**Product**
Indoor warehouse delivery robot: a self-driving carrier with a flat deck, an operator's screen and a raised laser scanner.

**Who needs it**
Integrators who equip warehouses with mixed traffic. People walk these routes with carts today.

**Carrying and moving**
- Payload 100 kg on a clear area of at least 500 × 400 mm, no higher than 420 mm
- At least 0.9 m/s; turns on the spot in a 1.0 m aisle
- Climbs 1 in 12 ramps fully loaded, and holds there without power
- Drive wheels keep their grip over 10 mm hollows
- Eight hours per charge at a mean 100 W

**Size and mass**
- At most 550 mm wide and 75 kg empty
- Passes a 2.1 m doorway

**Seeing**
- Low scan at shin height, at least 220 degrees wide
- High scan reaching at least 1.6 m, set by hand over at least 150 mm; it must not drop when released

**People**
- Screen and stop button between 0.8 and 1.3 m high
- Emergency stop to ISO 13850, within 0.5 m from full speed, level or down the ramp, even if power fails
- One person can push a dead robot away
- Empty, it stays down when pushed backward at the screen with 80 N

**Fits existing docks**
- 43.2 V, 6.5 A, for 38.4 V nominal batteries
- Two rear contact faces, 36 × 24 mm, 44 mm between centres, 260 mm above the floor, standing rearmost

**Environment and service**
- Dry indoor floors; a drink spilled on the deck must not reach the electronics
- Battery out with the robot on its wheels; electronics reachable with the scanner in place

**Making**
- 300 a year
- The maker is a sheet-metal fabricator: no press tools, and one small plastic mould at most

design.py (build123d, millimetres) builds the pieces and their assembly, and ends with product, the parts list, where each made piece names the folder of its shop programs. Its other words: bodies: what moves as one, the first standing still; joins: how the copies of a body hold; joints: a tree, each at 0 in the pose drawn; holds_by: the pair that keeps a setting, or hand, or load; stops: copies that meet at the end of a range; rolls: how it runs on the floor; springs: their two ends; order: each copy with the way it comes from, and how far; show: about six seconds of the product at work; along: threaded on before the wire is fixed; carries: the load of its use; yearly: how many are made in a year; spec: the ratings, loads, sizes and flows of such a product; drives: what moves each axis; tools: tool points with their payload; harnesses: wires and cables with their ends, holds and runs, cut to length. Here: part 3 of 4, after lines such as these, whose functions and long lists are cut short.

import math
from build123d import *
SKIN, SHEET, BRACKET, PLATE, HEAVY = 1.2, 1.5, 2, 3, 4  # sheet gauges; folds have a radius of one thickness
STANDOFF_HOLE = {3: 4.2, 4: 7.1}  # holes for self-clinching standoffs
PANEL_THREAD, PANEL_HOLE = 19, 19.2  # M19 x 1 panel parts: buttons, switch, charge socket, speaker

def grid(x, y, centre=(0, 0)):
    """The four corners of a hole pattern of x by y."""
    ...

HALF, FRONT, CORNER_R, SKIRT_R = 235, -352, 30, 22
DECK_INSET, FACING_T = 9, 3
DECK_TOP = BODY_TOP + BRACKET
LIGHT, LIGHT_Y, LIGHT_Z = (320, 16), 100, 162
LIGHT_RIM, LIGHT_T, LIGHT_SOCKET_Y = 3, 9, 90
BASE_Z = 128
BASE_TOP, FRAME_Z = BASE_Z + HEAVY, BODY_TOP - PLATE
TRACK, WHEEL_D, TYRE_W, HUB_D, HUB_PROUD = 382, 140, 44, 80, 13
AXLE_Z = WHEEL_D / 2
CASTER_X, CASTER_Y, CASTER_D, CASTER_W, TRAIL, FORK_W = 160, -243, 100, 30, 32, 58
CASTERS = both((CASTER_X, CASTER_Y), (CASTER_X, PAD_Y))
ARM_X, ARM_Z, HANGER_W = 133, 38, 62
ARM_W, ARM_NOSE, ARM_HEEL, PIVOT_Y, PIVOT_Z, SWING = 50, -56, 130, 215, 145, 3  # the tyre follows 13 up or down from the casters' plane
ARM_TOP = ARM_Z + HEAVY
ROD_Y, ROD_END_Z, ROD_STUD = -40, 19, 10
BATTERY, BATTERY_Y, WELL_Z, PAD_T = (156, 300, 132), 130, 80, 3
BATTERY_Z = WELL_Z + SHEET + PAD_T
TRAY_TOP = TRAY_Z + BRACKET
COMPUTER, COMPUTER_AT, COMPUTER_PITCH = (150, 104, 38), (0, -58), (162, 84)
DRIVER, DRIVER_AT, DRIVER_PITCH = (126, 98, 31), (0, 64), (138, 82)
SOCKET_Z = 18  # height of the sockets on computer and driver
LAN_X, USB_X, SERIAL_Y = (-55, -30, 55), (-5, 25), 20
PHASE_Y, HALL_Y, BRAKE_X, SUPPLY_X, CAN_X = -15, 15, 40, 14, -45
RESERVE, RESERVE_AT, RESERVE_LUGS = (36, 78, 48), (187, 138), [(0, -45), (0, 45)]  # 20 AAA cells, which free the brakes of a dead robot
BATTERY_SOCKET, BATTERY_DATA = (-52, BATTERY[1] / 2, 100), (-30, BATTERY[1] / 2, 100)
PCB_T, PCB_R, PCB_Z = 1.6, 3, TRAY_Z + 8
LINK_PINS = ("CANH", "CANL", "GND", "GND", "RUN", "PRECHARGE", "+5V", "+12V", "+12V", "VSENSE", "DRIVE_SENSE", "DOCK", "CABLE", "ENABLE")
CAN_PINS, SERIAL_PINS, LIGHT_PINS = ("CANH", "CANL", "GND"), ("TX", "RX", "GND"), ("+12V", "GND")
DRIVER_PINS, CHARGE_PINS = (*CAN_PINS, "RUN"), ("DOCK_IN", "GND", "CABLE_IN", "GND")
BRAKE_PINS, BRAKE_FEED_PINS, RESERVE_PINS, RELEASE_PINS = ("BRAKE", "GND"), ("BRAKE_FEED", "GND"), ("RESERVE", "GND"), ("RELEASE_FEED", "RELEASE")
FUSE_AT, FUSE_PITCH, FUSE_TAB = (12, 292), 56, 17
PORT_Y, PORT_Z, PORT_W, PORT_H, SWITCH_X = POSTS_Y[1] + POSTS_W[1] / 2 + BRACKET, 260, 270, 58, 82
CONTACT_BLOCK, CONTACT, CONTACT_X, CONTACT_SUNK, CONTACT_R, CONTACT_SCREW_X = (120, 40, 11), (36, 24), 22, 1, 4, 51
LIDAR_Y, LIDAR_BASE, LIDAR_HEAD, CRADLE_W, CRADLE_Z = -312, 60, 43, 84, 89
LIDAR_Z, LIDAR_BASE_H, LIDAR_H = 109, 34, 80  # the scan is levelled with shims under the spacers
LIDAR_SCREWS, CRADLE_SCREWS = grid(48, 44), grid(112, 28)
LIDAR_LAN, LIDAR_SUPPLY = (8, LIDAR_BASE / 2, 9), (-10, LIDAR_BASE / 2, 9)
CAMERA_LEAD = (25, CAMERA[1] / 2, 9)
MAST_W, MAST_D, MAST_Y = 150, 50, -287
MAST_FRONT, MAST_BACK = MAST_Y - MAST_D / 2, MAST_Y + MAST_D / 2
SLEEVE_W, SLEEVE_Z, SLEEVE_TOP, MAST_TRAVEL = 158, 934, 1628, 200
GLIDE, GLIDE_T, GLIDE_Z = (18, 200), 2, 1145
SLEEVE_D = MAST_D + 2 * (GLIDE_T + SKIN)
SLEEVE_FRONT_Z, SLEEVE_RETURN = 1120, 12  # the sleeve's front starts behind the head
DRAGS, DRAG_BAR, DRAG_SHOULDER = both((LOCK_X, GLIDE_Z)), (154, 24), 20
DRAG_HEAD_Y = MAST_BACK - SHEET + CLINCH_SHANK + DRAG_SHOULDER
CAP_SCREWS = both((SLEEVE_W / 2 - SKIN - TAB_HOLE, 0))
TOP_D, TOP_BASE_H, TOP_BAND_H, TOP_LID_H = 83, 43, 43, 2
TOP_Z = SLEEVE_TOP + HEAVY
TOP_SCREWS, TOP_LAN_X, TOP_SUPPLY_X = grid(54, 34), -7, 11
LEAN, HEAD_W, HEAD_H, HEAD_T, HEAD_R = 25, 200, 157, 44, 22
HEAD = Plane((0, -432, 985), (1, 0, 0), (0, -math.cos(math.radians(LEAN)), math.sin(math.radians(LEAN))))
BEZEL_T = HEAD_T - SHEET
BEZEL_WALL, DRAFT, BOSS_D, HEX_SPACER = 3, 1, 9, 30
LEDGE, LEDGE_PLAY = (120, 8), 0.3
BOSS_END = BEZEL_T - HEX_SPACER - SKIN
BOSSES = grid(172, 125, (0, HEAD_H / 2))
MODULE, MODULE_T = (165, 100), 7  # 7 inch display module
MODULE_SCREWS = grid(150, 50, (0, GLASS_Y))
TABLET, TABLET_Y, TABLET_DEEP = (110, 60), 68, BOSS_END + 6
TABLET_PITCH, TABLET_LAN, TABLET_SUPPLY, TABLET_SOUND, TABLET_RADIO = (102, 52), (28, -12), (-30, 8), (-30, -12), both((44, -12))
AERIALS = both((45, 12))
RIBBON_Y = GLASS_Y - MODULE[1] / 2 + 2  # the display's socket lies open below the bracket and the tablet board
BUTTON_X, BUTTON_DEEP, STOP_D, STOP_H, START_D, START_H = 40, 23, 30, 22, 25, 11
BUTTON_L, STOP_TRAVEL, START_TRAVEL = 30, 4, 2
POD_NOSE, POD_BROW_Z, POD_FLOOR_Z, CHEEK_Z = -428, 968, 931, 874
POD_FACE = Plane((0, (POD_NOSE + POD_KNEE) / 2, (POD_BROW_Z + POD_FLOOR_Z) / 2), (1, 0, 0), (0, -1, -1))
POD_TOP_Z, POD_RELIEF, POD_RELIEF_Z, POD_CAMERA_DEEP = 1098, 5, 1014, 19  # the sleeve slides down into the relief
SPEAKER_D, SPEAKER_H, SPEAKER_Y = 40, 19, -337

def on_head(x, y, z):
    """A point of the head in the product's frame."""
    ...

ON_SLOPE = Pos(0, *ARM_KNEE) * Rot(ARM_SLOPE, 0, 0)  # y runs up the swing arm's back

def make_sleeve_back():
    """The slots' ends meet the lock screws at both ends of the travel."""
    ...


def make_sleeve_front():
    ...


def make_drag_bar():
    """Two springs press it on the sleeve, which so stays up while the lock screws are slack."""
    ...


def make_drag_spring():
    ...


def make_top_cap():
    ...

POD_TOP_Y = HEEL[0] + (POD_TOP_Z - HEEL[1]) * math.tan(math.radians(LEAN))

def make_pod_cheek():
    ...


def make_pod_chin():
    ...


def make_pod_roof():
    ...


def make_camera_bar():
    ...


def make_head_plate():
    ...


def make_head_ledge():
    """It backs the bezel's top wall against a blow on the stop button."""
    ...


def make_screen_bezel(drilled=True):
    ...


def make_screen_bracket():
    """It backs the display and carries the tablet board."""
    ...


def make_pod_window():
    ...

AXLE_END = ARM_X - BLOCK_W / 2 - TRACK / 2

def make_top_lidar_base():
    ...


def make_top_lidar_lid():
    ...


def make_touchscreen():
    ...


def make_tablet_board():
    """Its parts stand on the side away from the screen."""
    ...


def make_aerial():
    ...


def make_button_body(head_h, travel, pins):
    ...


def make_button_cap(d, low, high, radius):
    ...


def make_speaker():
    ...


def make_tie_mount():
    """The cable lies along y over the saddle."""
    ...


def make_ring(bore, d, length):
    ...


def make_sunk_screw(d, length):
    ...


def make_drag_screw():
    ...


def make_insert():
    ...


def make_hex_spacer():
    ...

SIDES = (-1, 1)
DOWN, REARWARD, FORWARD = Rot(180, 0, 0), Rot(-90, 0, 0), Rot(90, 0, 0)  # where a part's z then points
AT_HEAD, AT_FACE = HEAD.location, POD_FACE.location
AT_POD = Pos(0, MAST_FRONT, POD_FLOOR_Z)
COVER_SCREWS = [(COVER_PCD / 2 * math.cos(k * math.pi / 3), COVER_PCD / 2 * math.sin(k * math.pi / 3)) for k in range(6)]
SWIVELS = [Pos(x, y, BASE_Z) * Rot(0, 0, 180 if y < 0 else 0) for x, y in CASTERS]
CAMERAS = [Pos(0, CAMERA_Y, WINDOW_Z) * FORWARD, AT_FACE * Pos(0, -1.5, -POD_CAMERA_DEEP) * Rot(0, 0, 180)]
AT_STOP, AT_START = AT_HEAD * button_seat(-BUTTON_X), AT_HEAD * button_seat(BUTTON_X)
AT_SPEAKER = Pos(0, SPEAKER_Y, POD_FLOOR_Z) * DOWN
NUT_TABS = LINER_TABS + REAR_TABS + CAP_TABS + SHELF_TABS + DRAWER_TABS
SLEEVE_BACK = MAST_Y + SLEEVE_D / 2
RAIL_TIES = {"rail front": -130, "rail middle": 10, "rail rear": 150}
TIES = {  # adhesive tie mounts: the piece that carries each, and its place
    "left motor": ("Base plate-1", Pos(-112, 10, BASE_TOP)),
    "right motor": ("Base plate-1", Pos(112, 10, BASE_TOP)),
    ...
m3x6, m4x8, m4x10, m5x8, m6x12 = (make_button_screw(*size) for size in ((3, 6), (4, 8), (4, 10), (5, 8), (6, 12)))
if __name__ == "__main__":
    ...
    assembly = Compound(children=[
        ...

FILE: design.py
        Pos(0, SLEEVE_BACK, GLIDE_Z) * REARWARD * make_drag_bar(),  # Drag bar-1
        *[Pos(x, SLEEVE_BACK + PLATE, z) * REARWARD * make_drag_spring() for x, z in DRAGS],  # Drag spring
        *[Pos(x, DRAG_HEAD_Y, z) * REARWARD * make_drag_screw() for x, z in DRAGS],  # Drag screw
        Pos(0, SLEEVE_BACK, SLEEVE_Z) * make_sleeve_back(),  # Sleeve back-1
        Pos(0, SLEEVE_BACK - SLEEVE_D, SLEEVE_FRONT_Z) * make_sleeve_front(),  # Sleeve front-1
        Pos(0, MAST_Y, SLEEVE_TOP) * make_top_cap(),  # Top cap-1
        *[Pos(x, MAST_Y + y, TOP_Z) * make_sunk_screw(4, 10) for x, y in CAP_SCREWS],  # Cap screw
        Pos(0, MAST_Y, TOP_Z) * make_top_lidar_base(),  # Top lidar base-1
        Pos(0, MAST_Y, TOP_Z + TOP_BASE_H) * make_ring(TOP_D - 5, TOP_D, TOP_BAND_H),  # Top lidar band-1
        Pos(0, MAST_Y, TOP_Z + TOP_BASE_H + TOP_BAND_H) * make_top_lidar_lid(),  # Top lidar lid-1
        *[Pos(x, MAST_Y + y, SLEEVE_TOP) * DOWN * m4x10 for x, y in TOP_SCREWS],  # Top screw

        *[AT_POD * Pos(side * (MAST_W - SHEET) / 2, 0) * make_pod_cheek() for side in SIDES],  # Pod cheek
        AT_POD * make_pod_chin(),  # Pod chin-1
        Pos(0, (MAST_FRONT - POD_RELIEF + POD_TOP_Y) / 2, POD_TOP_Z - SHEET) * make_pod_roof(),  # Pod roof-1
        CAMERAS[1] * Pos(0, 0, -BRACKET) * make_camera_bar(),  # Camera bar-1
        AT_FACE * make_pod_window(),  # Pod window-1
        AT_SPEAKER * make_speaker(),  # Speaker-1
        AT_HEAD * Pos(0, 0, -HEAD_T) * make_head_plate(),  # Head plate-1
        AT_HEAD * Pos(0, HEAD_H - BEZEL_WALL - LEDGE_PLAY - LEDGE[1] / 2, -BEZEL_T) * make_head_ledge(),  # Head ledge-1
        AT_HEAD * make_screen_bezel(),  # Screen bezel-1
        *[AT_HEAD * Pos(x, y, -BOSS_END) * DOWN * make_insert() for x, y in BOSSES],  # Bezel insert
        AT_HEAD * make_touchscreen(),  # Touchscreen-1
        AT_HEAD * Pos(0, 0, -BOSS_END - SKIN) * make_screen_bracket(),  # Screen bracket-1
        *[AT_HEAD * Pos(x, y, -BOSS_END) * DOWN * make_ring(3, STANDOFF_HOLE[3], 6) for x, y in grid(*TABLET_PITCH, (0, TABLET_Y))],  # Tablet standoff
        *[AT_HEAD * Pos(x, y, -BOSS_END - SKIN) * DOWN * m3x6 for x, y in MODULE_SCREWS],  # Display screw
        *[AT_HEAD * Pos(x, y, -BOSS_END - SKIN) * DOWN * make_hex_spacer() for x, y in BOSSES],  # Hex spacer
        AT_HEAD * Pos(0, TABLET_Y, -TABLET_DEEP) * make_tablet_board(),  # Tablet board-1
        *[AT_HEAD * Pos(x, y, -TABLET_DEEP - PCB_T) * DOWN * m3x6 for x, y in grid(*TABLET_PITCH, (0, TABLET_Y))],  # Tablet screw
        *[AT_HEAD * Pos(x, y, -BEZEL_WALL) * make_aerial() for x, y in AERIALS],  # Aerial
        AT_STOP * make_button_body(6, STOP_TRAVEL, 6),  # Stop switch-1
        AT_STOP * make_button_cap(STOP_D, 11, STOP_H, 7),  # Stop button-1
        AT_START * make_button_body(3, START_TRAVEL, 4),  # Start switch-1
        AT_START * make_button_cap(START_D, 5.5, START_H, 2),  # Start button-1
        *[AT_HEAD * Pos(x, y, -HEAD_T) * DOWN * m4x8 for x, y in BOSSES],  # Head screw
        *[at * make_tie_mount() for _, at in TIES.values()],  # Tie mount
    ])


# ---------------------------------------------------------------- the product
def each(name, last, first=1):
    """The copies of a piece, from first to last."""
    return [f"{name}-{k}" for k in range(first, last + 1)]


def made(material, finish, *names):
    return {name: {"folder": name.lower().replace(" ", "_"), "material": material, "finish": finish} for name in names}


def standard(size, *names, **more):
    return {name: {"bought": size, **more} for name in names}


def unit(name, material, finish, grams, threads=()):
    return {"bought": name, "material": material, "finish": finish, "grams": grams, "threads": list(threads)}


def thread(d, z0, z1, places=((0, 0),), male=False):
    pitch = {3: 0.5, 4: 0.7, 5: 0.8, 6: 1, 8: 1.25, PANEL_THREAD: 1}[d]
    return [{"male": male, "d": d, "pitch": pitch, "from": [x, y, z0], "to": [x, y, z1]} for x, y in places]


def joined(how, host, *copies):
    return [[copy, host, how] for copy in copies]


def put(copies, way=None, travel=30):
    step = {"put": [copies] if isinstance(copies, str) else copies}
    return {**step, "from": list(way), "travel": travel} if way else step


def group(name, *steps):
    return {"group": name, "steps": list(steps)}


ABOVE, BELOW, AHEAD, BEHIND, LEFT, RIGHT = (0, 0, 1), (0, 0, -1), (0, -1, 0), (0, 1, 0), (-1, 0, 0), (1, 0, 0)

SCREEN_OUT, SCREEN_IN, SCREEN_UP, SCREEN_DOWN = (tuple(way) for way in (HEAD.z_dir, -HEAD.z_dir, HEAD.y_dir, -HEAD.y_dir))
BUTTON_OUT, BUTTON_IN, FACE_OUT, FACE_IN = (tuple(way * sign) for way in (AT_STOP.z_axis.direction, POD_FACE.z_dir) for sign in (1, -1))
WHITE, BLACK = "#eeeeee paint", "black paint"
HUB_MOTOR = "5.5 inch brushless hub motor 36 V 150 W, 6 N m, with 7 N m spring-applied brake (coil 24 V 0.3 A), Hall sensors, 4096-count encoder and sealed bearings 6003 and 6002"
CASTER = "swivel plate caster 100 x 30, polyurethane, ball races, 80 kg"
TOP_LIDAR = "360 degree single-line lidar, 40 m, 12 V 5 W, Ethernet"
STOP = "emergency stop button 19 mm, 2 NC and 1 NO, twist to release, 5 A"
START = "push button 19 mm, 2 NO, green, 3 A"
PANEL_NECK = thread(PANEL_THREAD, 0, -12, male=True)
STATOR = ("Motor axle", "Motor stator", "Motor winding", "Hall board", "Brake magnet")
ROTOR = ("Motor rim", "Magnet ring", "Motor cover", "Encoder ring", "Brake disc", "Cover bearing", "Rim bearing", "Tyre")
ROCKER = ("Arm floor", "Arm bridge", "Caster pad", "Pivot tube", "Axle block", "Axle cap", "Spring rod", "Rod nut", "Drop pad", "Drop washer", "Drop nut")
WHEELS = ((1, "left", -1), (2, "right", 1))  # as seen from the front
CORNERS = tuple(enumerate(("front left", "front right", "rear left", "rear right"), 1))
CASTER_BODIES = ("chassis", "chassis", "left arm", "right arm")


def tab_steps(first, last, nut_way, way, travel=30):
    """Each tab gets its nut before it is welded on."""
    return [step for k in range(first, last + 1) for step in (group(f"tab {k}", put(f"Tab-{k}"), put(f"Tab nut-{k}", nut_way)), put(f"@tab {k}", way, travel))]


def caster_step(k):
    return put([f"Caster plate-{k}", f"Caster fork-{k}", f"Caster wheel-{k}"], BELOW)


def drive_steps(k, name, side):
    """The rocker is pinned with its nose swung clear and the spring slack on its rod. A hand then presses it home with 60 N, and the drop nut goes on from above."""
    out, inward = (side, 0, 0), (-side, 0, 0)
    return [
        group(f"{name} motor", put([f"{part}-{k}" for part in STATOR + ROTOR]), put(each("Motor screw", 6 * k, 6 * k - 5), inward)),
        group(f"{name} pad", put(f"Caster pad-{k}"), put(each("Caster nut", 4 * k + 8, 4 * k + 5), ABOVE)),
        group(f"{name} block", put(f"Axle block-{k}"), put(each("Dowel", 2 * k, 2 * k - 1), BELOW)),
        group(f"{name} drive", put(f"Arm floor-{k}"), put(each("Swing arm", 2 * k, 2 * k - 1), ABOVE), put(f"Arm bridge-{k}", ON_SLOPE.z_axis.direction), put(f"@{name} pad", BELOW),
              put(f"Pivot tube-{k}", out, 60), put(f"Bush-{2 * k - 1}", out), put(f"Bush-{2 * k}", inward),
              put(f"Spring rod-{k}", ABOVE, 60), put(f"Rod nut-{k}", BELOW), put(f"Spring-{k}", ABOVE, 130),
              put(f"@{name} block", ABOVE, 60), put(f"@{name} motor", ABOVE, 100), put(f"Axle cap-{k}", ABOVE, 80), put(each("Clamp screw", 4 * k, 4 * k - 3), BELOW, 60)),
        put(f"@{name} drive", BELOW, 170), put(f"Pivot pin-{k}", inward, 85), put(f"Pivot washer-{k}", out), put(f"Pivot nut-{k}", out),
        group(f"{name} drop stop", put(f"Drop washer-{k}"), put(f"Drop pad-{k}", BELOW)), put(f"@{name} drop stop", ABOVE), put(f"Drop nut-{k}", ABOVE)]


# ---------------------------------------------------------------- wiring
# Rails
#   38.4 V  battery, 20 A fuse, power board J1; from J6 through the main switch      harnesses Battery and Main switch, AWG12
#   38.4 V  15 A fuse, DC relay K1, power board J2, motor driver, 12 A (20 A peak)   harness Drive supply, AWG12
#   43.2 V  dock contacts or charge socket, J3, diodes of their own, 10 A fuse,
#           into the battery's side of the main switch, 6.5 A                        harness Charge, AWG16
#   12 V    converter U2, J4, computer, 1.5 A; its USB ports feed both cameras       harness Computer supply
#   12 V    converter U1, 3 A fuse; lidars, head, relay and side lights, 2 A         harnesses Link, Lidar supply, Mast, Left and Right light
#   5 V     regulator U3, J5, controller, 0.1 A                                      harness Link
#   24 V    driver's brake output, J12, diode, J10 and J11, both brakes, 0.6 A       harness Brake feed
#   24 V    reserve battery, trickle-charged at J13; PTC, J14, stop and start
#           buttons in series, diode, both brakes, 0.6 A for an hour                 harnesses Reserve and Mast
# Loads and signals
#   Hub motors: phases, Hall sensors, encoder and thermistor to the driver,
#           brake to the power board                                                 harnesses Left motor and Right motor
#   Driver to controller J2, controller J5 to computer                               harnesses CAN and Serial
#   The pack's BMS reports counted charge, current and temperature on the CAN bus    harnesses Battery data and Link
#   Lower lidar and chassis camera to the computer                                   harnesses Lidar data and Chassis camera
#   Top lidar, tablet board and pod camera to the computer, buttons to controller J3  harness Mast
#   Stop button (stop category 1): one contact feeds RUN. Without RUN the driver brakes at 1.5 m/s2, for 0.7 s from full speed;
#           after 1 s a timer on the power board drops K1, without firmware, and the brakes hold by their springs
#   The second contact tells the controller, which drops K1 too after 1 s, and reads the driver's rail back before it starts again
#   The third closes when the stop is pressed: holding the start button then frees the brakes, with no need of main battery, driver or controller
#   The mains stay in the dock; the frame is bonded to the battery's minus at one screw of the power board
def mount(name):
    return f"Tie mount-{list(TIES).index(name) + 1}"


def tie(name, bundle):
    """A cable tie round a bundle of this diameter, on the named mount."""
    at = TIES[name][1] * Pos(0, 0, 5.3 + bundle / 2)
    return {"tie": mount(name), "at": list(at.position), "along": list(at.y_axis.direction)}


def end(on, by, at, out, row=RIGHT, **more):
    return {"on": on, "by": by, "at": list(at), "out": list(out), "row": list(row), **more}


def power(ref):
    return {"board": "Power board-1", "ref": ref}


def controller(ref):
    return {"board": "Controller board-1", "ref": ref}


def computer_port(by, x):
    return end("Computer-1", by, (x, COMPUTER_AT[1] - COMPUTER[1] / 2, PLUG_Z), AHEAD, keyed="numbered labels")


def tablet_port(by, at, height, **more):
    return end("Tablet board-1", by, on_head(at[0], TABLET_Y + at[1], -TABLET_DEEP - PCB_T - height), SCREEN_IN, **more)


def camera_lead(k):
    at = CAMERAS[k - 1] * Pos(CAMERA_LEAD)
    return end(f"Depth camera-{k}", "lead", at.position, at.y_axis.direction)


def straight_through(nets, a, b, size, colours, amps):
    """Wires from each pin of one plug to the same pin of the other."""
    return [[net, f"{a}.{pin}", f"{b}.{pin}", f"{size} {colour}", current] for pin, (net, colour, current) in enumerate(zip(nets, colours.split(), amps), 1)]


def motor_harness(k, name, side, ref, *brake_way):
    """The leads leave the hollow axle, loop forward, and rise through two grommets to the driver; the brake's go on to the power board."""
    at = lambda x, y, z: [side * x, y, z]
    mouth = TRACK / 2 + AXLE_END
    ring = lambda count, r: [at(mouth, r * math.cos(2 * math.pi * n / count), AXLE_Z + r * math.sin(2 * math.pi * n / count)) for n in range(count)]
    port = lambda by, y: end("Motor driver-1", by, at(DRIVER[0] / 2, DRIVER_AT[1] + y, PLUG_Z), (side, 0, 0), BEHIND)
    phases = (("U", "yellow"), ("V", "green"), ("W", "blue"))
    signals = (("5V", "red"), ("0V", "black"), ("HU", "yellow"), ("HV", "green"), ("HW", "blue"), ("A", "white"), ("B", "grey"), ("NTC", "brown"))
    brake = zip(BRAKE_PINS, ("orange", "violet"))
    return {"name": f"{name.title()} motor", "after": "Tray screw-4",
            "ends": {"motor": end(f"Motor axle-{k}", "lead", at(mouth, 0, AXLE_Z), (-side, 0, 0), BEHIND, pins={str(n): p for n, p in enumerate(ring(3, 1.6) + ring(10, 3.6), 1)}),
                     "phases": port("pluggable 5.08 3", PHASE_Y), "signals": port("JST XH 8", HALL_Y), "brake": {**power(ref), "after": "Bracket screw-6"}},
            "holds": {"tie": tie(f"{name} motor", 8), "fork": {"at": at(143, 64, 250), "along": ABOVE}, "hanger": tie(f"{name} brake", 3)},
            "runs": [{"via": ["motor", 225, at(96, -14, 72), at(89, -45, 82), at(81, -70, 108), at(80, -72, 130), at(92, -55, 157), at(109, -22, 147), "tie",
                              150, at(122, 46, 152), at(140, 63, 190), at(143, 64, 229), "fork"], "cover": "sleeve"},
                     ["fork", 95, at(125, 56, 272), at(96, 49, 253), "phases"], ["fork", 100, at(122, 73, 270), at(92, 79, 253), "signals"],
                     ["fork", 140, at(135, 70, 288), at(100, 110, 306), "hanger", *brake_way, "brake"]],
            "wires": [*[[f"M{k}_{net}", f"motor.{n}", f"phases.{n}", f"AWG16 {colour} silicone", 6] for n, (net, colour) in enumerate(phases, 1)],
                      *[[f"M{k}_{net}", f"motor.{n + 3}", f"signals.{n}", f"AWG26 {colour} silicone", 0.05] for n, (net, colour) in enumerate(signals, 1)],
                      *[[net, f"motor.{n + 11}", f"brake.{n}", f"AWG26 {colour} silicone", 0.3] for n, (net, colour) in enumerate(brake, 1)]]}


def light_harness(k, name, side, ref, length, bend):
    """It is plugged from above, once the rear cover is on."""
    x, y = side * (HALF - SKIN - LIGHT_T / 2), LIGHT_Y + LIGHT_SOCKET_Y
    return {"name": f"{name.title()} light", "after": "Tab screw-8",
            "ends": {"board": power(ref), "light": end(f"Side light-{k}", "JST XH 2", (x, y, LIGHT_Z + LIGHT[1] / 2 + LIGHT_RIM), ABOVE, BEHIND)},
            "holds": {"tie": tie(f"{name} light", 3.2)},
            "runs": [["board", length, bend, "tie", 145, [side * 205, 178, 235], "light"]],
            "wires": straight_through(LIGHT_PINS, "board", "light", "AWG22", "yellow black", (0.15, 0.15))}


PLUG_Z, DRIVER_BACK = TRAY_TOP + SOCKET_Z, DRIVER_AT[1] + DRIVER[1] / 2
ETHERNET, USB = {"kind": "Cat6 slim patch cable", "d": 3.8}, {"kind": "USB cable", "d": 3.5, "amps": 0.4}
LIDAR_AT, BATTERY_AT = Vector(0, LIDAR_Y, LIDAR_Z), Vector(0, BATTERY_Y, BATTERY_Z)
HARNESSES = [
    {"name": "Battery", "after": "Well screw-2",
     "ends": {"battery": end("Battery-1", "XT60", BATTERY_AT + BATTERY_SOCKET, BEHIND, keyed="opposite genders"), "board": power("J1"),
              **{name: end("Fuse holder-1", "spade 6.3", (FUSE_AT[0] + x, FUSE_AT[1], TRAY_TOP + 20), ABOVE, BEHIND) for name, x in (("fuse in", -FUSE_TAB), ("fuse out", FUSE_TAB))}},
     "holds": {"fork": {"at": [-52, 310, 262], "along": ABOVE}},
     "runs": [["battery", 90, [-52, 308, 195], [-52, 310, 229], "fork", 100, [-38, 305, 292], [-12, 295, 288], "fuse in"],
              ["fork", 125, [-44, 297, 296], [-22, 265, 295], "board"], ["fuse out", 125, [20, 284, 298], [-8, 262, 298], "board"]],
     "wires": [["VCELLS", "battery.2", "fuse in.1", "AWG12 red silicone", 13], ["VMAIN", "fuse out.1", "board.2", "AWG12 red silicone", 13], ["GND", "battery.1", "board.1", "AWG12 black silicone", 13]]},
    {"name": "Battery data", "after": "Well screw-2",
     "ends": {"battery": end("Battery-1", "JST XH 3", BATTERY_AT + BATTERY_DATA, BEHIND), "board": power("J7")},
     "runs": [{"via": ["battery", 150, [-34, 302, 195], [-40, 308, 229], [-39, 296, 262], [-39, 274, 268], "board"], "cover": "twisted"}],
     "wires": straight_through(CAN_PINS, "board", "battery", "AWG24", "yellow green black", (0.05, 0.05, 0.05))},
    {"name": "Main switch", "after": "Board screw-6",
     "ends": {"board": power("J6"), **{name: end("Main switch-1", "spade 6.3", (x - SWITCH_X, PORT_Y - 36, PORT_Z), AHEAD, ABOVE) for name, x in (("in", 5), ("out", -5))}},
     "runs": [["board", 155, [-63, 240, 298], [-74, 222, 280], [-77, 250, 260], "in"], ["board", 165, [-67, 238, 300], [-84, 218, 280], [-87, 250, 260], "out"]],
     "wires": [["VMAIN", "board.1", "in.1", "AWG12 red silicone", 13], ["VBAT", "out.1", "board.2", "AWG12 red silicone", 13]]},
    {"name": "Charge", "after": "Board screw-6",
     "ends": {"board": power("J3"), "socket": end("Charge socket-1", "solder", (SWITCH_X, PORT_Y - 16, PORT_Z), AHEAD, pitch=7),
              "plus": end("Contact stud-2", "ring M4", (CONTACT_X, PORT_Y - 4, PORT_Z), ABOVE, AHEAD), "minus": end("Contact stud-1", "ring M4", (-CONTACT_X, PORT_Y - 4, PORT_Z), ABOVE, AHEAD)},
     "holds": {"contacts": {"at": [48, 318, 298], "along": [-0.8, 0.6, 0]}},
     "runs": [["board", 95, [78, 268, 282], [81, 298, 263], "socket"], ["board", 105, [74, 270, 295], "contacts", 45, "plus"], ["contacts", 95, [-5, 330, 298], "minus"]],
     "wires": [["DOCK_IN", "board.1", "plus.1", "AWG16 red silicone", 6.5], ["GND", "board.2", "minus.1", "AWG16 black silicone", 6.5],
               ["CABLE_IN", "board.3", "socket.1", "AWG16 orange silicone", 6.5], ["GND", "board.4", "socket.2", "AWG16 black silicone", 6.5]]},
    {"name": "Drive supply", "after": "Bracket screw-6",
     "ends": {"board": power("J2"), "driver": end("Motor driver-1", "XT60", (SUPPLY_X, DRIVER_BACK, PLUG_Z), BEHIND)},
     "runs": [["board", 115, [14, 156, 290], [14, 142, 262], "driver"]],
     "wires": straight_through(("GND", "VDRIVE"), "board", "driver", "AWG12 silicone", "black red", (12, 12))},
    {"name": "Computer supply", "after": "Bracket screw-6",
     "ends": {"board": power("J4"), "computer": end("Computer-1", "pluggable 5.08 2", (COMPUTER[0] / 2, COMPUTER_AT[1], PLUG_Z), RIGHT, BEHIND)},
     "holds": {"rear": tie("computer rear", 4), "front": tie("computer front", 4)},
     "runs": [["board", 115, [78, 150, 274], [90, 120, 250], "rear", 100, "front", 75, [112, -40, 242], [102, -58, 248], "computer"]],
     "wires": straight_through(("+12V_PC", "GND"), "board", "computer", "AWG20", "yellow black", (1.5, 1.5))},
    {"name": "Link", "after": "Bracket screw-6",
     "ends": {"board": power("J5"), "controller": controller("J1")},
     "holds": {"rear": tie("link rear", 8.5), "front": tie("link front", 8.5)},
     "runs": [{"via": ["board", 145, [-76, 148, 288], [-95, 118, 258], "rear", 74, "front", 125, [-135, -15, 252], [-152, -40, 286], "controller"], "cover": "braid"}],
     "wires": straight_through(LINK_PINS, "board", "controller", "AWG22", "white green black black orange violet red yellow yellow white brown grey pink blue",  # the CAN pair is twisted
                               (0.05, 0.05, 0.8, 0.8, 0.01, 0.01, 0.1, 0.9, 0.9, 0.01, 0.01, 0.01, 0.01, 0.01))},
    {"name": "CAN", "after": "Board screw-10",
     "ends": {"controller": controller("J2"), "driver": end("Motor driver-1", "JST XH 4", (CAN_X, DRIVER_BACK, PLUG_Z), BEHIND)},
     "holds": {"rear": tie("CAN rear", 3.5), "front": tie("CAN front", 3.5)},
     "runs": [{"via": ["controller", 95, [-115, -40, 268], [-103, -16, 243], "front", 90, "rear", 105, [-82, 114, 258], [-58, 136, 264], "driver"], "cover": "twisted"}],
     "wires": straight_through(DRIVER_PINS, "controller", "driver", "AWG24", "yellow green black orange", (0.05, 0.05, 0.05, 0.01))},
    {"name": "Serial", "after": "Board screw-10",
     "ends": {"controller": controller("J5"), "computer": end("Computer-1", "JST PH 3", (-COMPUTER[0] / 2, COMPUTER_AT[1] + SERIAL_Y, PLUG_Z), LEFT, BEHIND, keyed="label")},
     "runs": [["controller", 75, [-106, -58, 266], [-95, -41, 252], "computer"]],
     "wires": straight_through(("TX>RX", "RX>TX", "GND"), "controller", "computer", "AWG26", "white green black", (0.01, 0.01, 0.01))},
    light_harness(*WHEELS[0], "J8", 115, [-92, 200, 270]),
    light_harness(*WHEELS[1], "J9", 75, [96, 182, 270]),
    motor_harness(*WHEELS[0], "J10", 140, [-80, 170, 312], [-35, 160, 305]),
    motor_harness(*WHEELS[1], "J11", 105, [82, 170, 306], [58, 162, 290]),
    {"name": "Brake feed", "after": "Bracket screw-6",
     "ends": {"board": power("J12"), "driver": end("Motor driver-1", "JST XH 2", (BRAKE_X, DRIVER_BACK, PLUG_Z), BEHIND)},
     "runs": [["board", 75, [39, 150, 266], [40, 132, 252], "driver"]],
     "wires": straight_through(BRAKE_FEED_PINS, "board", "driver", "AWG22", "orange black", (0.6, 0.6))},
    {"name": "Reserve", "after": "Bracket screw-6",
     "ends": {"board": power("J13"), "battery": end("Reserve battery-1", "lead", (RESERVE_AT[0], RESERVE_AT[1] + 28, BASE_TOP + RESERVE[2]), ABOVE, pitch=3)},
     "holds": {"tie": tie("reserve", 3.2)},
     "runs": [["board", 105, [94, 212, 270], [112, 185, 238], "tie", 90, [175, 167, 220], "battery"]],
     "wires": straight_through(RESERVE_PINS, "board", "battery", "AWG22", "red black", (0.6, 0.6))},
    {"name": "Lidar data", "after": "Tray screw-4",
     "ends": {"lidar": end("Lower lidar-1", "RJ45", LIDAR_AT + LIDAR_LAN, BEHIND), "computer": computer_port("RJ45", LAN_X[2])},
     "runs": [["lidar", 235, [6, -238, 112], [4, -219, 130], [25, -208, 195], [52, -170, 243], "computer"]],
     "cables": [{**ETHERNET, "from": "lidar", "to": "computer"}]},
    {"name": "Lidar supply", "after": "Tray screw-4",
     "ends": {"lidar": end("Lower lidar-1", "JST XH 2", LIDAR_AT + LIDAR_SUPPLY, BEHIND), "controller": controller("J4")},
     "holds": {"tie": tie("lidar", 3.2)},
     "runs": [["lidar", 260, [-8, -240, 116], [-5, -223, 130], [-15, -215, 180], [-70, -196, 234], "tie", 130, [-160, -175, 258], [-168, -132, 272], "controller"]],
     "wires": straight_through(("+12V", "GND"), "controller", "lidar", "AWG22", "yellow black", (0.2, 0.2))},
    {"name": "Chassis camera", "after": "Tray screw-4",
     "ends": {"camera": camera_lead(1), "computer": computer_port("USB-A", USB_X[1])},
     "holds": {"tie": tie("camera", 3.5)},
     "runs": [["camera", 195, [25, -320, 265], [25, -255, 315], "tie", 120, [25, -175, 290], [25, -160, 256], "computer"]],
     "cables": [{**USB, "from": "camera", "to": "computer"}]},
    {"name": "Mast", "after": "Foot screw-6",
     "ends": {"controller": controller("J3"), "head port": computer_port("RJ45", LAN_X[0]), "lidar port": computer_port("RJ45", LAN_X[1]), "camera port": computer_port("USB-A", USB_X[0]),
              "camera": camera_lead(2), "lan": tablet_port("RJ45", TABLET_LAN, 14), "supply": tablet_port("JST XH 2", TABLET_SUPPLY, 6),
              "stop": end("Stop switch-1", "JST PH 6", (AT_STOP * Pos(0, 0, -BUTTON_L)).position, BUTTON_IN),
              "start": end("Start switch-1", "JST PH 4", (AT_START * Pos(0, 0, -BUTTON_L)).position, BUTTON_IN), "release": power("J14"),
              "lidar": end("Top lidar base-1", "JST XH 2", (TOP_SUPPLY_X, MAST_Y, TOP_Z), BELOW), "lidar lan": end("Top lidar base-1", "RJ45", (TOP_LAN_X, MAST_Y, TOP_Z), BELOW)},
     "holds": {"foot": tie("foot", 10.5), "pod": tie("pod", 10.5), "head": {"at": list(on_head(-20, 66, -66)), "along": SCREEN_UP},
               "mast top": tie("mast top", 5.9), "sleeve": {**tie("sleeve", 5.9), "after": "@sleeve"}, **{name: tie(name, 3) for name in RAIL_TIES}},
     "runs": [["head port", 135, [-52, -160, 256], [-20, -178, 305], "foot"], ["lidar port", 130, [-30, -160, 256], [-10, -178, 305], "foot"],
              ["camera port", 120, [-5, -160, 256], [0, -178, 305], "foot"], {"via": ["controller", 195, [-105, -118, 295], [-40, -160, 318], "foot"], "cover": "braid"},
              ["release", 135, [86, 196, 310], "rail rear", 145, "rail middle", 145, "rail front", 160, [85, -165, 338], [25, -176, 328], "foot"],
              {"via": ["foot", 690, [0, -272, 332], [0, -287, 365], [0, -282, 600], "pod"], "cover": "braid"},
              ["pod", 165, [-8, -298, 980], [-20, -335, 962], [-25, -372, 944], "camera"],
              ["pod", 160, [30, -280, 995], [45, -320, 975], "lan"],
              ["pod", 130, [-10, -295, 985], [-18, -335, 995], "head", 55, list(on_head(-28, 84, -48)), "supply"],
              ["head", 85, list(on_head(-36, 98, -46)), "stop"], ["head", 105, list(on_head(20, 96, -50)), "start"],
              {"via": ["pod", 395, [-30, -285, 1050], [-62, -296, 1150], [-64, -300, 1228], [-40, -302, 1258], "mast top",
                       580, [-16, -300, 1150], [20, -298, 1112], [56, -298, 1150], [56, -300, 1300], "sleeve"], "cover": "braid"},
              ["sleeve", 135, [25, -296, 1565], "lidar lan"], ["sleeve", 145, [40, -290, 1585], "lidar"]],
     "wires": [["+12V", "controller.1", "supply.1", "AWG22 yellow", 0.8], ["GND", "controller.6", "supply.2", "AWG22 black", 0.8],
               ["+12V", "controller.2", "lidar.1", "AWG22 yellow flex", 0.4], ["GND", "controller.7", "lidar.2", "AWG22 black flex", 0.4],
               ["+12V", "controller.3", "stop.1", "AWG24 red", 0.02], ["RUN", "controller.8", "stop.2", "AWG24 orange", 0.02],
               ["RELEASE_FEED", "release.1", "stop.5", "AWG24 violet", 0.6], ["STOPPED", "stop.6", "start.3", "AWG24 grey", 0.6], ["RELEASE", "start.4", "release.2", "AWG24 blue", 0.6],
               ["STOP", "controller.4", "stop.3", "AWG24 white", 0.01], ["GND", "controller.9", "stop.4", "AWG24 black", 0.01],
               ["START", "controller.5", "start.1", "AWG24 green", 0.01], ["GND", "controller.10", "start.2", "AWG24 black", 0.01]],
     "cables": [{**ETHERNET, "from": "head port", "to": "lan"}, {**ETHERNET, "from": "lidar port", "to": "lidar lan"}, {**USB, "from": "camera port", "to": "camera"}]},
    {"name": "Speaker", "after": "Foot screw-6",
     "ends": {"speaker": end("Speaker-1", "lead", (0, SPEAKER_Y, POD_FLOOR_Z + 13), ABOVE, pitch=3), "tablet": tablet_port("JST PH 2", TABLET_SOUND, 6)},
     "runs": [["speaker", 140, [-5, -345, 975], [-35, -360, 1005], "tablet"]],
     "wires": straight_through(("SPK+", "SPK-"), "tablet", "speaker", "AWG26", "red black", (0.5, 0.5))},
    {"name": "Display", "after": "Touchscreen-1",
     "ends": {"screen": end("Touchscreen-1", "FFC 40", on_head(0, RIBBON_Y, -MODULE_T - 1), SCREEN_DOWN),
              "tablet": end("Tablet board-1", "FFC 40", on_head(0, TABLET_Y - TABLET[1] / 2, -TABLET_DEEP - PCB_T - 1), SCREEN_DOWN, after="Tablet screw-4")},
     "runs": [["screen", 45, list(on_head(0, RIBBON_Y - 13, -15)), "tablet"]],
     "cables": [{"kind": "FFC 40-way 0.5 pitch", "d": 0.3, "from": "screen", "to": "tablet"}]},
    *[{"name": f"Aerial {k}", "after": "Tablet screw-4",
       "ends": {"aerial": end(f"Aerial-{k}", "lead", on_head(x, y, -BEZEL_WALL - 1.5), SCREEN_IN), "tablet": tablet_port("U.FL", port, 1.2, exit=SCREEN_DOWN)},
       "runs": [["aerial", 55, list(on_head(x, y + 10, -21)), "tablet"]],
       "cables": [{"kind": "coax", "d": 1.13, "from": "aerial", "to": "tablet"}]} for k, ((x, y), port) in enumerate(zip(AERIALS, TABLET_RADIO), 1)],
]

product = {
    "name": "Warehouse delivery robot with lidar mast",
    "yearly": 300,
    "pieces": {
        **made("mild steel S235", BLACK, "Base plate", "Post", "Rear post", "Rail", "Crossmember", "Upper frame", "Outrigger", "Base rib", "Wheel housing", "Hanger", "Hanger web", "Pin keeper",
               "Spring guard", "Swing arm", "Arm floor", "Arm bridge", "Caster pad", "Pivot tube"),
        **made("mild steel S235", WHITE, "Foot flange", "Collar half", "Foot rib", "Lock bar", "Head ledge"),
        **made("steel C45", "blackened steel", "Pivot pin", "Spring rod"),
        **made("spring steel", "blackened steel", "Spring", "Drag spring"),
        **made("aluminium 6061-T6", "black anodised aluminium", "Axle block", "Axle cap"),
        **made("steel DC01", WHITE, "Skirt", "Slot floor", "Slot roof", "Front shell", "Front rim", "Rear shell", "Rear rim", "Tab", "Service panel", "Mast front", "Mast back",
               "Sleeve back", "Sleeve front", "Pod cheek", "Pod chin", "Pod roof", "Camera bar", "Head plate"),
        **made("steel DC01", "#a9abb8 paint", "Slot liner"),
        **made("steel DC01", BLACK, "Deck", "Deck rib", "Deck stop", "Battery tray", "Battery strap", "Lidar cradle", "Camera stand"),
        **made("steel DC01", "zinc steel", "Screen bracket"),
        **made("aluminium 5052-H32", "aluminium", "Electronics tray"),
        **made("aluminium 5052-H32", WHITE, "Top cap"),
        **made("aluminium 5052-H32", BLACK, "Port bracket"),
        **made("rubber NBR", "#8a8a8c plastic", "Deck facing"),
        **made("rubber EPDM", "black rubber", "Battery pad"),
        **made("foam", "black rubber", "Strap pad"),
        **made("acrylic", "black plastic", "Chassis window", "Pod window"),  # a black grade that passes infrared
        **made("PET", "white plastic", "Glide strip", "Drawer glide", "Drag bar"),
        **made("acetal (POM)", "black plastic", "Contact block"),
        **made("brass C260", "nickel", "Contact strip"),
        **made("ABS", "#f2f2f2 plastic", "Screen bezel"),
        **made("FR4", "green plastic", "Power board", "Controller board"),

        "Motor axle": unit(HUB_MOTOR, "steel", "steel", 170),
        "Motor stator": unit(HUB_MOTOR, "steel", "steel", 620),
        "Motor winding": unit(HUB_MOTOR, "copper", "copper", 360),
        "Hall board": unit(HUB_MOTOR, "FR4", "green plastic", 5),
        "Encoder ring": unit(HUB_MOTOR, "ferrite", "black plastic", 5),
        "Brake magnet": unit(HUB_MOTOR, "steel", "zinc steel", 370),
        "Brake disc": unit(HUB_MOTOR, "steel", "steel", 25),
        "Magnet ring": unit(HUB_MOTOR, "steel", "nickel", 310),
        "Motor rim": unit(HUB_MOTOR, "aluminium", BLACK, 420, thread(3, -18, -9, COVER_SCREWS)),
        "Motor cover": unit(HUB_MOTOR, "aluminium", BLACK, 140),
        "Cover bearing": unit(HUB_MOTOR, "steel", "steel", 39),
        "Rim bearing": unit(HUB_MOTOR, "steel", "steel", 30),
        "Tyre": unit(HUB_MOTOR, "polyurethane", "black rubber", 170),
        "Caster plate": unit(CASTER, "steel", BLACK, 220),
        "Caster fork": unit(CASTER, "steel", BLACK, 280),
        "Caster wheel": unit(CASTER, "polyurethane", "black plastic", 190),
        "Top lidar base": unit(TOP_LIDAR, "aluminium", BLACK, 380, thread(4, 0, 8, TOP_SCREWS)),
        "Top lidar band": unit(TOP_LIDAR, "PC", "#b8282c plastic", 35),
        "Top lidar lid": unit(TOP_LIDAR, "PC", "black plastic", 15),
        "Lower lidar": unit("270 degree single-line lidar, 25 m, 12 V 2 W, Ethernet", "aluminium", BLACK, 160, thread(3, 0, 7, LIDAR_SCREWS)),
        "Depth camera": unit("structured-light depth camera, USB 5 V 2 W", "aluminium", BLACK, 40),
        "Battery": unit("LiFePO4 battery pack 38.4 V 25 Ah with BMS protection, thermistor, charge counter and isolated CAN port", "ABS", "blue plastic", 9000),
        "Reserve battery": unit("NiMH standby battery pack 24 V 0.7 Ah with PTC protection, in a case with two lugs", "ABS", "black plastic", 280),
        "Fuse holder": unit("blade fuse holder with 20 A 58 V fuse", "PA6", "black plastic", 25),
        "Computer": unit("fanless navigation computer 12 V 18 W, 3 Ethernet, 2 USB, serial port", "aluminium", "dark grey paint", 700),
        "Motor driver": unit("dual hub servo driver 24 to 48 V, 2 x 15 A, CAN, 12 V quick-stop input, high-side brake output 24 V 1 A", "aluminium", BLACK, 420),
        "Touchscreen": unit("7 inch touchscreen module 1024 x 600, 2 W", "PC", "black plastic", 210, thread(3, -BOSS_END, -6, MODULE_SCREWS)),
        "Tablet board": unit("tablet computer board 12 V 6 W, Ethernet, 2.4 and 5 GHz wireless", "FR4", "green plastic", 70),
        "Aerial": unit("adhesive 2.4 and 5 GHz aerial with U.FL lead", "FR4", "black plastic", 2),
        "Side light": unit("LED light bar 320 x 16 with opal lens, 12 V 1.8 W", "PC", "#9fe8f8 plastic", 55),
        "Speaker": unit("panel speaker 40 mm, 8 ohm 2 W", "ABS", "black plastic", 30, PANEL_NECK),
        "Stop switch": unit(STOP, "PA6", "black plastic", 20, PANEL_NECK),
        "Stop button": unit(STOP, "PA6", "#e0262c plastic", 6),
        "Start switch": unit(START, "PA6", "chrome", 16, PANEL_NECK),
        "Start button": unit(START, "PA6", "#62cf32 plastic", 3),
        "Main switch": unit("latching main switch 19 mm, 20 A 48 V DC", "PA6", "chrome", 30, PANEL_NECK),
        "Charge socket": unit("GX20 charge socket, 2 poles, 10 A", "zinc", "chrome", 20, PANEL_NECK),
        "Panel nut": unit("panel nut M19 x 1", "brass", "nickel", 3, thread(PANEL_THREAD, 0, 3)),
        "Buffer": unit("rubber buffer 20 x 30 with M6 stud", "rubber", "black rubber", 16, thread(6, 0, 10, male=True)),
        "Bush": unit("flanged bronze bush 12 E7 x 14 x 15", "phosphor bronze", "bronze", 7),
        "Weld nut": unit("DIN 929 weld nut M8", "mild steel S235", BLACK, 6, thread(8, -1, 6.5)),
        "Hex spacer": unit("hexagon spacer M4 x 30, male and female", "brass", "brass", 10, thread(4, 0, -6, male=True) + thread(4, HEX_SPACER, HEX_SPACER - 9)),
        "Lidar spacer": unit("round spacer 3.2 x 6 x 18", "aluminium", "aluminium", 1),
        "Base grommet": unit("rubber grommet 32 x 4", "rubber", "black rubber", 3),
        "Tray grommet": unit("rubber grommet 32 x 2", "rubber", "black rubber", 3),
        "Mast grommet": unit("rubber grommet 40 x 6", "rubber", "black rubber", 6),
        "Mast edging": unit("rubber grommet strip for 1.5 sheet, 345 long", "rubber", "black rubber", 4),
        "Front seal": unit("self-adhesive soft closed-cell EPDM sponge strip 6 x 4, 865 long", "foam", "black rubber", 3),
        "Rear seal": unit("self-adhesive soft closed-cell EPDM sponge strip 6 x 4, 1310 long", "foam", "black rubber", 4),
        "Drop pad": unit("self-adhesive rubber washer 9 x 22 x 3", "rubber", "black rubber", 1),
        "Drop washer": unit("large washer 6.4 x 18 x 1.6", "steel", "blackened steel", 3),
        "Drag screw": unit("shoulder screw 6 x 20, M5", "steel", "blackened steel", 8, thread(5, -DRAG_SHOULDER, -DRAG_SHOULDER - 8, male=True)),
        "Tie mount": unit("adhesive cable tie mount 19 x 19", "PA6", "black plastic", 1),

        # screws, rod nuts and the buffers' studs come with a locking patch, and those in deck and mast foot with a sealing patch under the head
        **standard("ISO7380 M3x6", "Board screw", "Display screw", "Tablet screw"),
        **standard("ISO7380 M3x8", "Camera screw"),
        **standard("ISO7380 M3x10", "Motor screw"),
        **standard("ISO7380 M3x25", "Lidar screw", finish="blackened steel"),
        **standard("ISO7380 M4x8", "Tab screw", "Roof screw", "Service screw", "Cradle screw", "Bracket screw", "Holder screw", "Unit screw", "Tray screw", "Well screw", "Head screw",
                   "Reserve screw"),
        **standard("ISO7380 M4x10", "Skirt screw", "Top screw"),
        **standard("ISO7380 M5x8", "Strap screw", finish="blackened steel"),
        **standard("ISO7380 M5x12", "Deck screw"),
        **standard("ISO7380 M6x12", "Caster screw", "Lock screw"),
        **standard("ISO4762 M6x50", "Clamp screw", finish="blackened steel"),
        **standard("ISO10642 M4x10", "Cap screw"),
        **standard("ISO10642 M4x16", "Block screw"),
        **standard("ISO10642 M4x12", "Rim screw"),
        **standard("ISO10642 M8x25", "Foot screw"),
        **standard("ISO4032 M4", "Contact nut"),
        **standard("ISO2338 5x12", "Dowel"),
        **standard("ISO7040 M6", "Drop nut", finish="blackened steel"),
        **standard("ISO4035 M10", "Rod nut", finish="blackened steel"),
        **standard("ISO7040 M8", "Pivot nut", finish="blackened steel"),
        **standard("ISO7089 M4", "Contact washer"),
        **standard("ISO7089 M8", "Pivot washer", finish="blackened steel"),
        **standard("CLINCH M3", "Camera nut"),
        **standard("CLINCH M4", "Service nut", "Port nut", "Unit nut", "Tray nut", "Tab nut", "Post nut", "Holder nut", "Roof nut"),
        **standard("CLINCH M5", "Strap nut", "Deck nut", "Drag nut"),
        **standard("CLINCH M6", "Caster nut", "Buffer nut", "Mast nut"),
        **standard("STANDOFF M3x6", "Tablet standoff"),
        **standard("STANDOFF M3x8", "Board standoff"),
        **standard("STANDOFF M4x4", "Rim nut"),
        **standard("STANDOFF M4x10", "Skirt standoff"),
        **standard("STUD M4x25", "Contact stud"),
        **standard("INSERT M4x6", "Bezel insert"),
    },
    "bodies": {
        "chassis": ["Base plate-1"],
        **{f"{name} arm": [*[f"{part}-{k}" for part in ROCKER + STATOR], *each("Swing arm", 2 * k, 2 * k - 1),
                           *each("Bush", 2 * k, 2 * k - 1), *each("Dowel", 2 * k, 2 * k - 1), *each("Clamp screw", 4 * k, 4 * k - 3),
                           f"Caster plate-{k + 2}", *each("Caster nut", 4 * k + 8, 4 * k + 5), *each("Caster screw", 4 * k + 8, 4 * k + 5)] for k, name, _ in WHEELS},
        **{f"{name} wheel": [*[f"{part}-{k}" for part in ROTOR], *each("Motor screw", 6 * k, 6 * k - 5)] for k, name, _ in WHEELS},
        **{f"{name} fork": [f"Caster fork-{k}"] for k, name in CORNERS},
        **{f"{name} caster": [f"Caster wheel-{k}"] for k, name in CORNERS},
        "upper mast": ["Sleeve back-1", "Sleeve front-1", *each("Tab", 10, 9), *each("Tab nut", 10, 9), "Top cap-1", *each("Cap screw", 2), mount("sleeve"),
                       "Top lidar base-1", "Top lidar band-1", "Top lidar lid-1", *each("Top screw", 4)],
        "stop button": ["Stop button-1"],
        "start button": ["Start button-1"],
    },
    "joins": [
        # MIG stitch welds in frame, arms and foot
        *joined("weld", "Base plate-1", *each("Post", 2), *each("Rear post", 2), *each("Wheel housing", 2), *each("Hanger", 4), *each("Spring guard", 2), *each("Base rib", 2), *each("Tab", 14, 13)),
        *[pair for k in (1, 2) for pair in ([f"Base rib-{k}", f"Spring guard-{k}", "weld"], *joined("weld", f"Hanger-{k + 1}", f"Pin keeper-{k}", f"Tab-{k + 10}"))],
        *[pair for k in (1, 2) for pair in joined("weld", f"Hanger web-{k}", *each("Hanger", 2 * k, 2 * k - 1))],
        *joined("weld", "Rail-1", "Post-1", "Rear post-1", "Hanger web-1", "Crossmember-1", "Upper frame-1", *each("Outrigger", 5)),
        *joined("weld", "Rail-2", "Post-2", "Rear post-2", "Hanger web-2", "Crossmember-1", "Upper frame-1", *each("Outrigger", 10, 6)),
        *joined("weld", "Crossmember-1", "Upper frame-1", *each("Weld nut", 6)),
        *[pair for k in (1, 2) for arm in each("Swing arm", 2 * k, 2 * k - 1) for pair in joined("weld", arm, f"Arm floor-{k}", f"Arm bridge-{k}", f"Pivot tube-{k}", f"Caster pad-{k}")],
        *joined("weld", "Foot flange-1", "Mast front-1", "Mast back-1", *each("Collar half", 2), *each("Foot rib", 3)),
        *joined("weld", "Collar half-1", "Collar half-2", "Mast front-1", *each("Foot rib", 3)),
        *joined("weld", "Mast back-1", "Collar half-2", "Mast front-1"),
        # TIG welds in the covers, sleeve and pod, ground flush
        *joined("weld", "Skirt-1", "Slot floor-1"),
        *joined("weld", "Front shell-1", "Slot roof-1", "Front rim-1"),
        *joined("weld", "Rear shell-1", "Rear rim-1"),
        *joined("weld", "Sleeve back-1", "Sleeve front-1"),
        *[pair for cheek in each("Pod cheek", 2) for pair in joined("weld", cheek, "Pod chin-1", "Camera bar-1", "Pod roof-1", "Head plate-1", "Mast front-1")],
        *joined("weld", "Mast front-1", "Pod chin-1"),
        *joined("weld", "Head plate-1", "Head ledge-1"),
        # spot welds; a jig holds the tabs at their screws' pitch
        *joined("weld", "Slot liner-1", *each("Tab", 4)),
        *joined("weld", "Rear shell-1", *each("Tab", 8, 5)),
        *joined("weld", "Sleeve back-1", *each("Tab", 10, 9)),
        *joined("weld", "Deck-1", *each("Deck rib", 2), "Deck stop-1"),
        # bushes, clinch parts and inserts
        *joined("press", "Pivot tube-1", "Bush-1", "Bush-2"),
        *joined("press", "Pivot tube-2", "Bush-3", "Bush-4"),
        *joined("press", "Axle block-1", "Dowel-1", "Dowel-2"),
        *joined("press", "Axle block-2", "Dowel-3", "Dowel-4"),
        *joined("press", "Base plate-1", *each("Caster nut", 8), *each("Buffer nut", 2)),
        *joined("press", "Caster pad-1", *each("Caster nut", 12, 9)),
        *joined("press", "Caster pad-2", *each("Caster nut", 16, 13)),
        *joined("press", "Rail-1", *each("Deck nut", 4)),
        *joined("press", "Rail-2", *each("Deck nut", 8, 5)),
        *[[f"Post nut-{k}", f"Rear post-{k}", "press"] for k in (1, 2)],
        *joined("press", "Wheel housing-1", *each("Tray nut", 2)),
        *joined("press", "Wheel housing-2", *each("Tray nut", 4, 3)),
        *[[f"Tab nut-{k}", f"Tab-{k}", "press"] for k in range(1, len(NUT_TABS) + 1)],
        *joined("press", "Front rim-1", *each("Rim nut", 2)),
        *joined("press", "Slot roof-1", *each("Roof nut", 2)),
        *joined("press", "Camera stand-1", *each("Camera nut", 2)),
        *joined("press", "Camera bar-1", *each("Camera nut", 4, 3)),
        *joined("press", "Slot floor-1", *each("Skirt standoff", 4)),
        *joined("press", "Rear shell-1", *each("Service nut", 6)),
        *joined("press", "Port bracket-1", *each("Port nut", 2), *each("Holder nut", 2), *each("Board standoff", 6)),
        *[[f"Contact stud-{k}", f"Contact strip-{k}", "press"] for k in (1, 2)],
        *joined("press", "Battery tray-1", *each("Strap nut", 2)),
        *joined("press", "Electronics tray-1", *each("Unit nut", 8), *each("Board standoff", 10, 7)),
        *joined("press", "Mast back-1", *each("Mast nut", 4), *each("Drag nut", 2)),
        *joined("press", "Screen bracket-1", *each("Tablet standoff", 4)),
        *joined("press", "Screen bezel-1", *each("Bezel insert", 4)),  # melted in with a hot tip
        # adhesive tape
        *joined("glue", "Deck-1", "Deck facing-1"),
        *joined("glue", "Front rim-1", "Front seal-1"),
        *joined("glue", "Rear rim-1", "Rear seal-1"),
        *[[f"Drop pad-{k}", f"Drop washer-{k}", "glue"] for k in (1, 2)],
        *joined("glue", "Front shell-1", "Chassis window-1"),
        *joined("glue", "Rear shell-1", *each("Side light", 2)),
        *joined("glue", "Base plate-1", *each("Drawer glide", 2)),
        *joined("glue", "Pod chin-1", "Pod window-1"),
        *joined("glue", "Mast back-1", *each("Glide strip", 4)),
        *joined("glue", "Battery tray-1", *each("Battery pad", 2)),
        *joined("glue", "Battery strap-1", *each("Strap pad", 2)),
        *joined("glue", "Screen bezel-1", "Touchscreen-1", *each("Aerial", 2)),
        *[[mount(name), host, "glue"] for name, (host, _) in TIES.items()],
    ],

    "joints": [
        *[{"name": f"{name} suspension", "type": "hinge", "on": "chassis", "moves": f"{name} arm", "at": [side * ARM_X, PIVOT_Y, PIVOT_Z], "axis": LEFT, "range": [-SWING, SWING]} for _, name, side in WHEELS],
        *[{"name": f"{name} drive", "type": "hinge", "on": f"{name} arm", "moves": f"{name} wheel", "at": [side * TRACK / 2, 0, AXLE_Z], "axis": RIGHT} for _, name, side in WHEELS],
        *[{"name": f"{name} swivel", "type": "hinge", "on": CASTER_BODIES[k - 1], "moves": f"{name} fork", "at": [*CASTERS[k - 1], BASE_Z - 14], "axis": ABOVE} for k, name in CORNERS],
        *[{"name": f"{name} axle", "type": "hinge", "on": f"{name} fork", "moves": f"{name} caster", "at": list((SWIVELS[k - 1] * Pos(0, TRAIL, CASTER_D / 2 - BASE_Z)).position), "axis": RIGHT} for k, name in CORNERS],
        {"name": "mast", "type": "slide", "on": "chassis", "moves": "upper mast", "at": [0, MAST_Y, GLIDE_Z], "axis": ABOVE, "range": [-MAST_TRAVEL / 2, MAST_TRAVEL / 2], "holds_by": ["Lock bar-1", "Sleeve back-1"]},
        # the stop button latches inside its switch and is freed by a twist; the start button springs back and is not held
        {"name": "stop", "type": "slide", "on": "chassis", "moves": "stop button", "at": list(AT_STOP.position), "axis": BUTTON_IN, "range": [0, STOP_TRAVEL], "holds_by": ["Stop switch-1", "Stop button-1"]},
        {"name": "start", "type": "slide", "on": "chassis", "moves": "start button", "at": list(AT_START.position), "axis": BUTTON_IN, "range": [0, START_TRAVEL], "holds_by": ["Start switch-1", "Start button-1"]},
    ],
    "stops": [
        *[{"joint": f"{name} suspension", "at": SWING, "between": [f"Axle cap-{k}", f"Buffer-{k}"]} for k, name, _ in WHEELS],
        *[{"joint": f"{name} suspension", "at": -SWING, "between": [f"Drop pad-{k}", "Base plate-1"]} for k, name, _ in WHEELS],
        {"joint": "mast", "at": MAST_TRAVEL / 2, "between": ["Sleeve back-1", "Lock screw-1"]},
        {"joint": "mast", "at": -MAST_TRAVEL / 2, "between": ["Sleeve back-1", "Lock screw-3"]},
    ],
    "springs": [{"copy": f"Spring-{k}", "from": ["chassis", [side * ARM_X, ROD_Y, BASE_Z]], "to": [f"{name} arm", [side * ARM_X, ROD_Y, ARM_TOP]]} for k, name, side in WHEELS],
    # to push the robot, live or dead: press the stop button and hold the start button
    "drives": [{"joint": f"{name} drive", "by": [f"Motor stator-{k}", f"Magnet ring-{k}"], "rated": 6, "peak": 15, "speed": 820, "brake": True} for k, name, _ in WHEELS],
    "rolls": {"along": AHEAD, "wheels": [*[[f"{name} drive", f"Tyre-{k}"] for k, name, _ in WHEELS], *[[f"{name} axle", f"Caster wheel-{k}"] for k, name in CORNERS]]},
    "tools": [{"on": "Deck-1", "at": [0, 50, DECK_TOP + FACING_T], "payload_kg": 100}],
    "carries": [{"on": ["Deck-1"], "newtons": 981}],
    "harnesses": HARNESSES,
    "order": [
        # each weldment is coated as a whole, before grommets, bushes, tape and screws go on
        # frame
        put("Base plate-1"), put(each("Caster nut", 8) + each("Buffer nut", 2), ABOVE), put(each("Spring guard", 2), BELOW), put(each("Base rib", 2), BELOW), *tab_steps(13, 14, AHEAD, BELOW),
        put(each("Hanger", 4), ABOVE, 100), put(each("Hanger web", 2), BEHIND),
        put("Pin keeper-1", RIGHT), put("Pin keeper-2", LEFT), *tab_steps(11, 11, BELOW, RIGHT), *tab_steps(12, 12, BELOW, LEFT),
        *[group(f"housing {k}", put(f"Wheel housing-{k}"), put(each("Tray nut", 2 * k, 2 * k - 1), BELOW, 100)) for k in (1, 2)], put("@housing 1", ABOVE), put("@housing 2", ABOVE),
        *[group(f"post {k}", put(f"Rear post-{k}"), put(f"Post nut-{k}", AHEAD, 20)) for k in (1, 2)], put(each("Post", 2), ABOVE), put("@post 1", ABOVE), put("@post 2", ABOVE),
        *[group(f"rail {k}", put(f"Rail-{k}"), put(each("Deck nut", 4 * k, 4 * k - 3), BELOW, 20)) for k in (1, 2)], put("@rail 1", ABOVE), put("@rail 2", ABOVE),
        group("crossmember", put("Crossmember-1"), put(each("Weld nut", 6), BELOW, 40)), put("@crossmember", ABOVE, 50), put("Upper frame-1", ABOVE),
        put(each("Outrigger", 5), LEFT), put(each("Outrigger", 10, 6), RIGHT),
        put(each("Base grommet", 3), ABOVE), put("Mast grommet-1", ABOVE), {"put": each("Drawer glide", 2), "path": [[0, 0, 10], [0, 400, 0]]},
        put(each("Tie mount", 2), ABOVE), put([mount("left light"), mount("right light"), mount("reserve")], BEHIND), put(mount("lidar"), AHEAD), put([mount("foot"), mount("camera")], BELOW),
        put([mount(name) for name in (*RAIL_TIES, "right brake")], LEFT), put(mount("left brake"), RIGHT),
        # running gear
        put(each("Buffer", 2), BELOW),
        *[step for wheel in WHEELS for step in drive_steps(*wheel)],
        *[caster_step(k) for k, _ in CORNERS], put(each("Caster screw", 16), BELOW),
        # lidar slot and low sensors
        group("liner", put("Slot liner-1"), *tab_steps(1, 4, ABOVE, BEHIND), put(each("Tab", 16, 15), BEHIND)), put("@liner", ABOVE), put(each("Tab screw", 4), BELOW),
        group("skirt", put("Slot floor-1"), put(each("Skirt standoff", 4), ABOVE), put("Skirt-1", AHEAD, 260)),
        {"put": ["@skirt"], "path": [[0, 0, 8], [0, -260, 0]]}, put(each("Skirt screw", 4), BELOW),
        group("lower lidar", put("Lower lidar-1"), put(each("Lidar spacer", 4), BELOW), put("Lidar cradle-1", BELOW, 50), put(each("Lidar screw", 4), BELOW)),
        put("@lower lidar", BELOW, 110), put(each("Cradle screw", 4), BELOW),
        group("chassis camera", put("Camera stand-1"), put(each("Camera nut", 2), BEHIND), put("Depth camera-1", AHEAD), put(each("Camera screw", 2), AHEAD)),
        put("@chassis camera", ABOVE, 70), put(each("Bracket screw", 2), ABOVE),
        # electronics
        put("Reserve battery-1", ABOVE), put(each("Reserve screw", 2), ABOVE),
        group("electronics", put("Electronics tray-1"), put(each("Unit nut", 8), BELOW), put(each("Board standoff", 10, 7), BELOW), put(each("Tray grommet", 2) + each("Tie mount", 8, 3), ABOVE),
              put(["Computer-1", "Motor driver-1", "Controller board-1"], ABOVE), put(each("Unit screw", 8), ABOVE), put(each("Board screw", 10, 7), ABOVE)),
        {"put": ["@electronics"], "path": [[0, 0, 20], [470, 0, 0]]}, put(each("Tray screw", 4), ABOVE),
        # ports, fuse and power board
        *[group(f"contact {k}", put(f"Contact strip-{k}"), put(f"Contact stud-{k}", BEHIND)) for k in (1, 2)],
        group("ports", put("Port bracket-1"), put(each("Port nut", 2), AHEAD), put(each("Holder nut", 2) + each("Board standoff", 6), BELOW), put("Tray grommet-3", ABOVE),
              put("Contact block-1", BEHIND), put(each("Block screw", 2), BEHIND),
              put("@contact 1", BEHIND), put("@contact 2", BEHIND), put(each("Contact washer", 2), AHEAD), put(each("Contact nut", 2), AHEAD), put(each("Contact nut", 4, 3), AHEAD),
              put(["Main switch-1", "Charge socket-1"], BEHIND, 45), put(each("Panel nut", 2), AHEAD, 45),
              put(["Fuse holder-1", "Power board-1"], ABOVE, 60), put(each("Holder screw", 2), ABOVE), put(each("Board screw", 6), ABOVE)),
        put("@ports", BEHIND, 220), put(each("Bracket screw", 4, 3), BEHIND), put(each("Bracket screw", 6, 5), ABOVE),
        # battery; its drawer runs out through the rear hatch, once its two plugs are pushed up through the grommet
        group("strap", put("Battery strap-1"), put(each("Strap pad", 2), BELOW, 100)),
        group("battery", put("Battery tray-1"), put(each("Strap nut", 2), BELOW), put(each("Battery pad", 2), ABOVE, 60), put("Battery-1", ABOVE, 60),
              put("@strap", ABOVE, 100), put(each("Strap screw", 2), ABOVE)),
        put("@battery", BEHIND, 400), put(each("Well screw", 2), BEHIND),
        # lower mast with its pod
        group("camera bar", put("Camera bar-1"), put(each("Camera nut", 4, 3), FACE_IN)),
        group("pod", put("Pod chin-1"), put("Pod cheek-1", LEFT), put("Pod cheek-2", RIGHT), put("@camera bar", ABOVE, 60),
              put("Pod roof-1", ABOVE), put("Head plate-1", ABOVE, 60), put("Head ledge-1", SCREEN_OUT)),
        group("lower mast", put("Mast back-1"), put(each("Mast nut", 4) + each("Drag nut", 2), AHEAD), put("Mast front-1", AHEAD), put("Foot flange-1", BELOW),
              put("Collar half-1", AHEAD, 40), put("Collar half-2", BEHIND, 40), put(each("Foot rib", 3), AHEAD), put("@pod", AHEAD),
              put(each("Glide strip", 2), BEHIND), put("Glide strip-3", LEFT), put("Glide strip-4", RIGHT),
              {"put": [mount("pod")], "path": [[0, -10, 0], [0, 0, 340]]}, put(mount("mast top"), ABOVE, 40),
              {"put": ["Mast edging-1"], "path": [[0, -15, 0], [0, 0, 54], [0, -130, 0]]},
              put("Speaker-1", BELOW), put("Panel nut-3", ABOVE, 20), put("Depth camera-2", FACE_OUT), put(each("Camera screw", 4, 3), FACE_OUT), put("Pod window-1", FACE_OUT)),
        put("@lower mast", ABOVE), put(each("Foot screw", 6), ABOVE),
        # upper mast
        group("sleeve", put("Sleeve back-1"), *tab_steps(9, 10, BELOW, ABOVE), put("Sleeve front-1", AHEAD), put(mount("sleeve"), ABOVE, 130)),
        put("@sleeve", ABOVE, 330), put("Drag bar-1", BEHIND),
        *[step for k in (1, 2) for step in (group(f"drag {k}", put(f"Drag screw-{k}"), put(f"Drag spring-{k}", AHEAD)), put(f"@drag {k}", BEHIND))],
        put(each("Lock bar", 2), BEHIND), put(each("Lock screw", 4), BEHIND),
        group("top lidar", put(["Top lidar base-1", "Top lidar band-1", "Top lidar lid-1"]), put("Top cap-1", BELOW), put(each("Top screw", 4), BELOW)),
        put("@top lidar", ABOVE), put(each("Cap screw", 2), ABOVE),
        # screen head
        group("screen bracket", put("Screen bracket-1"), put(each("Tablet standoff", 4), SCREEN_OUT)),
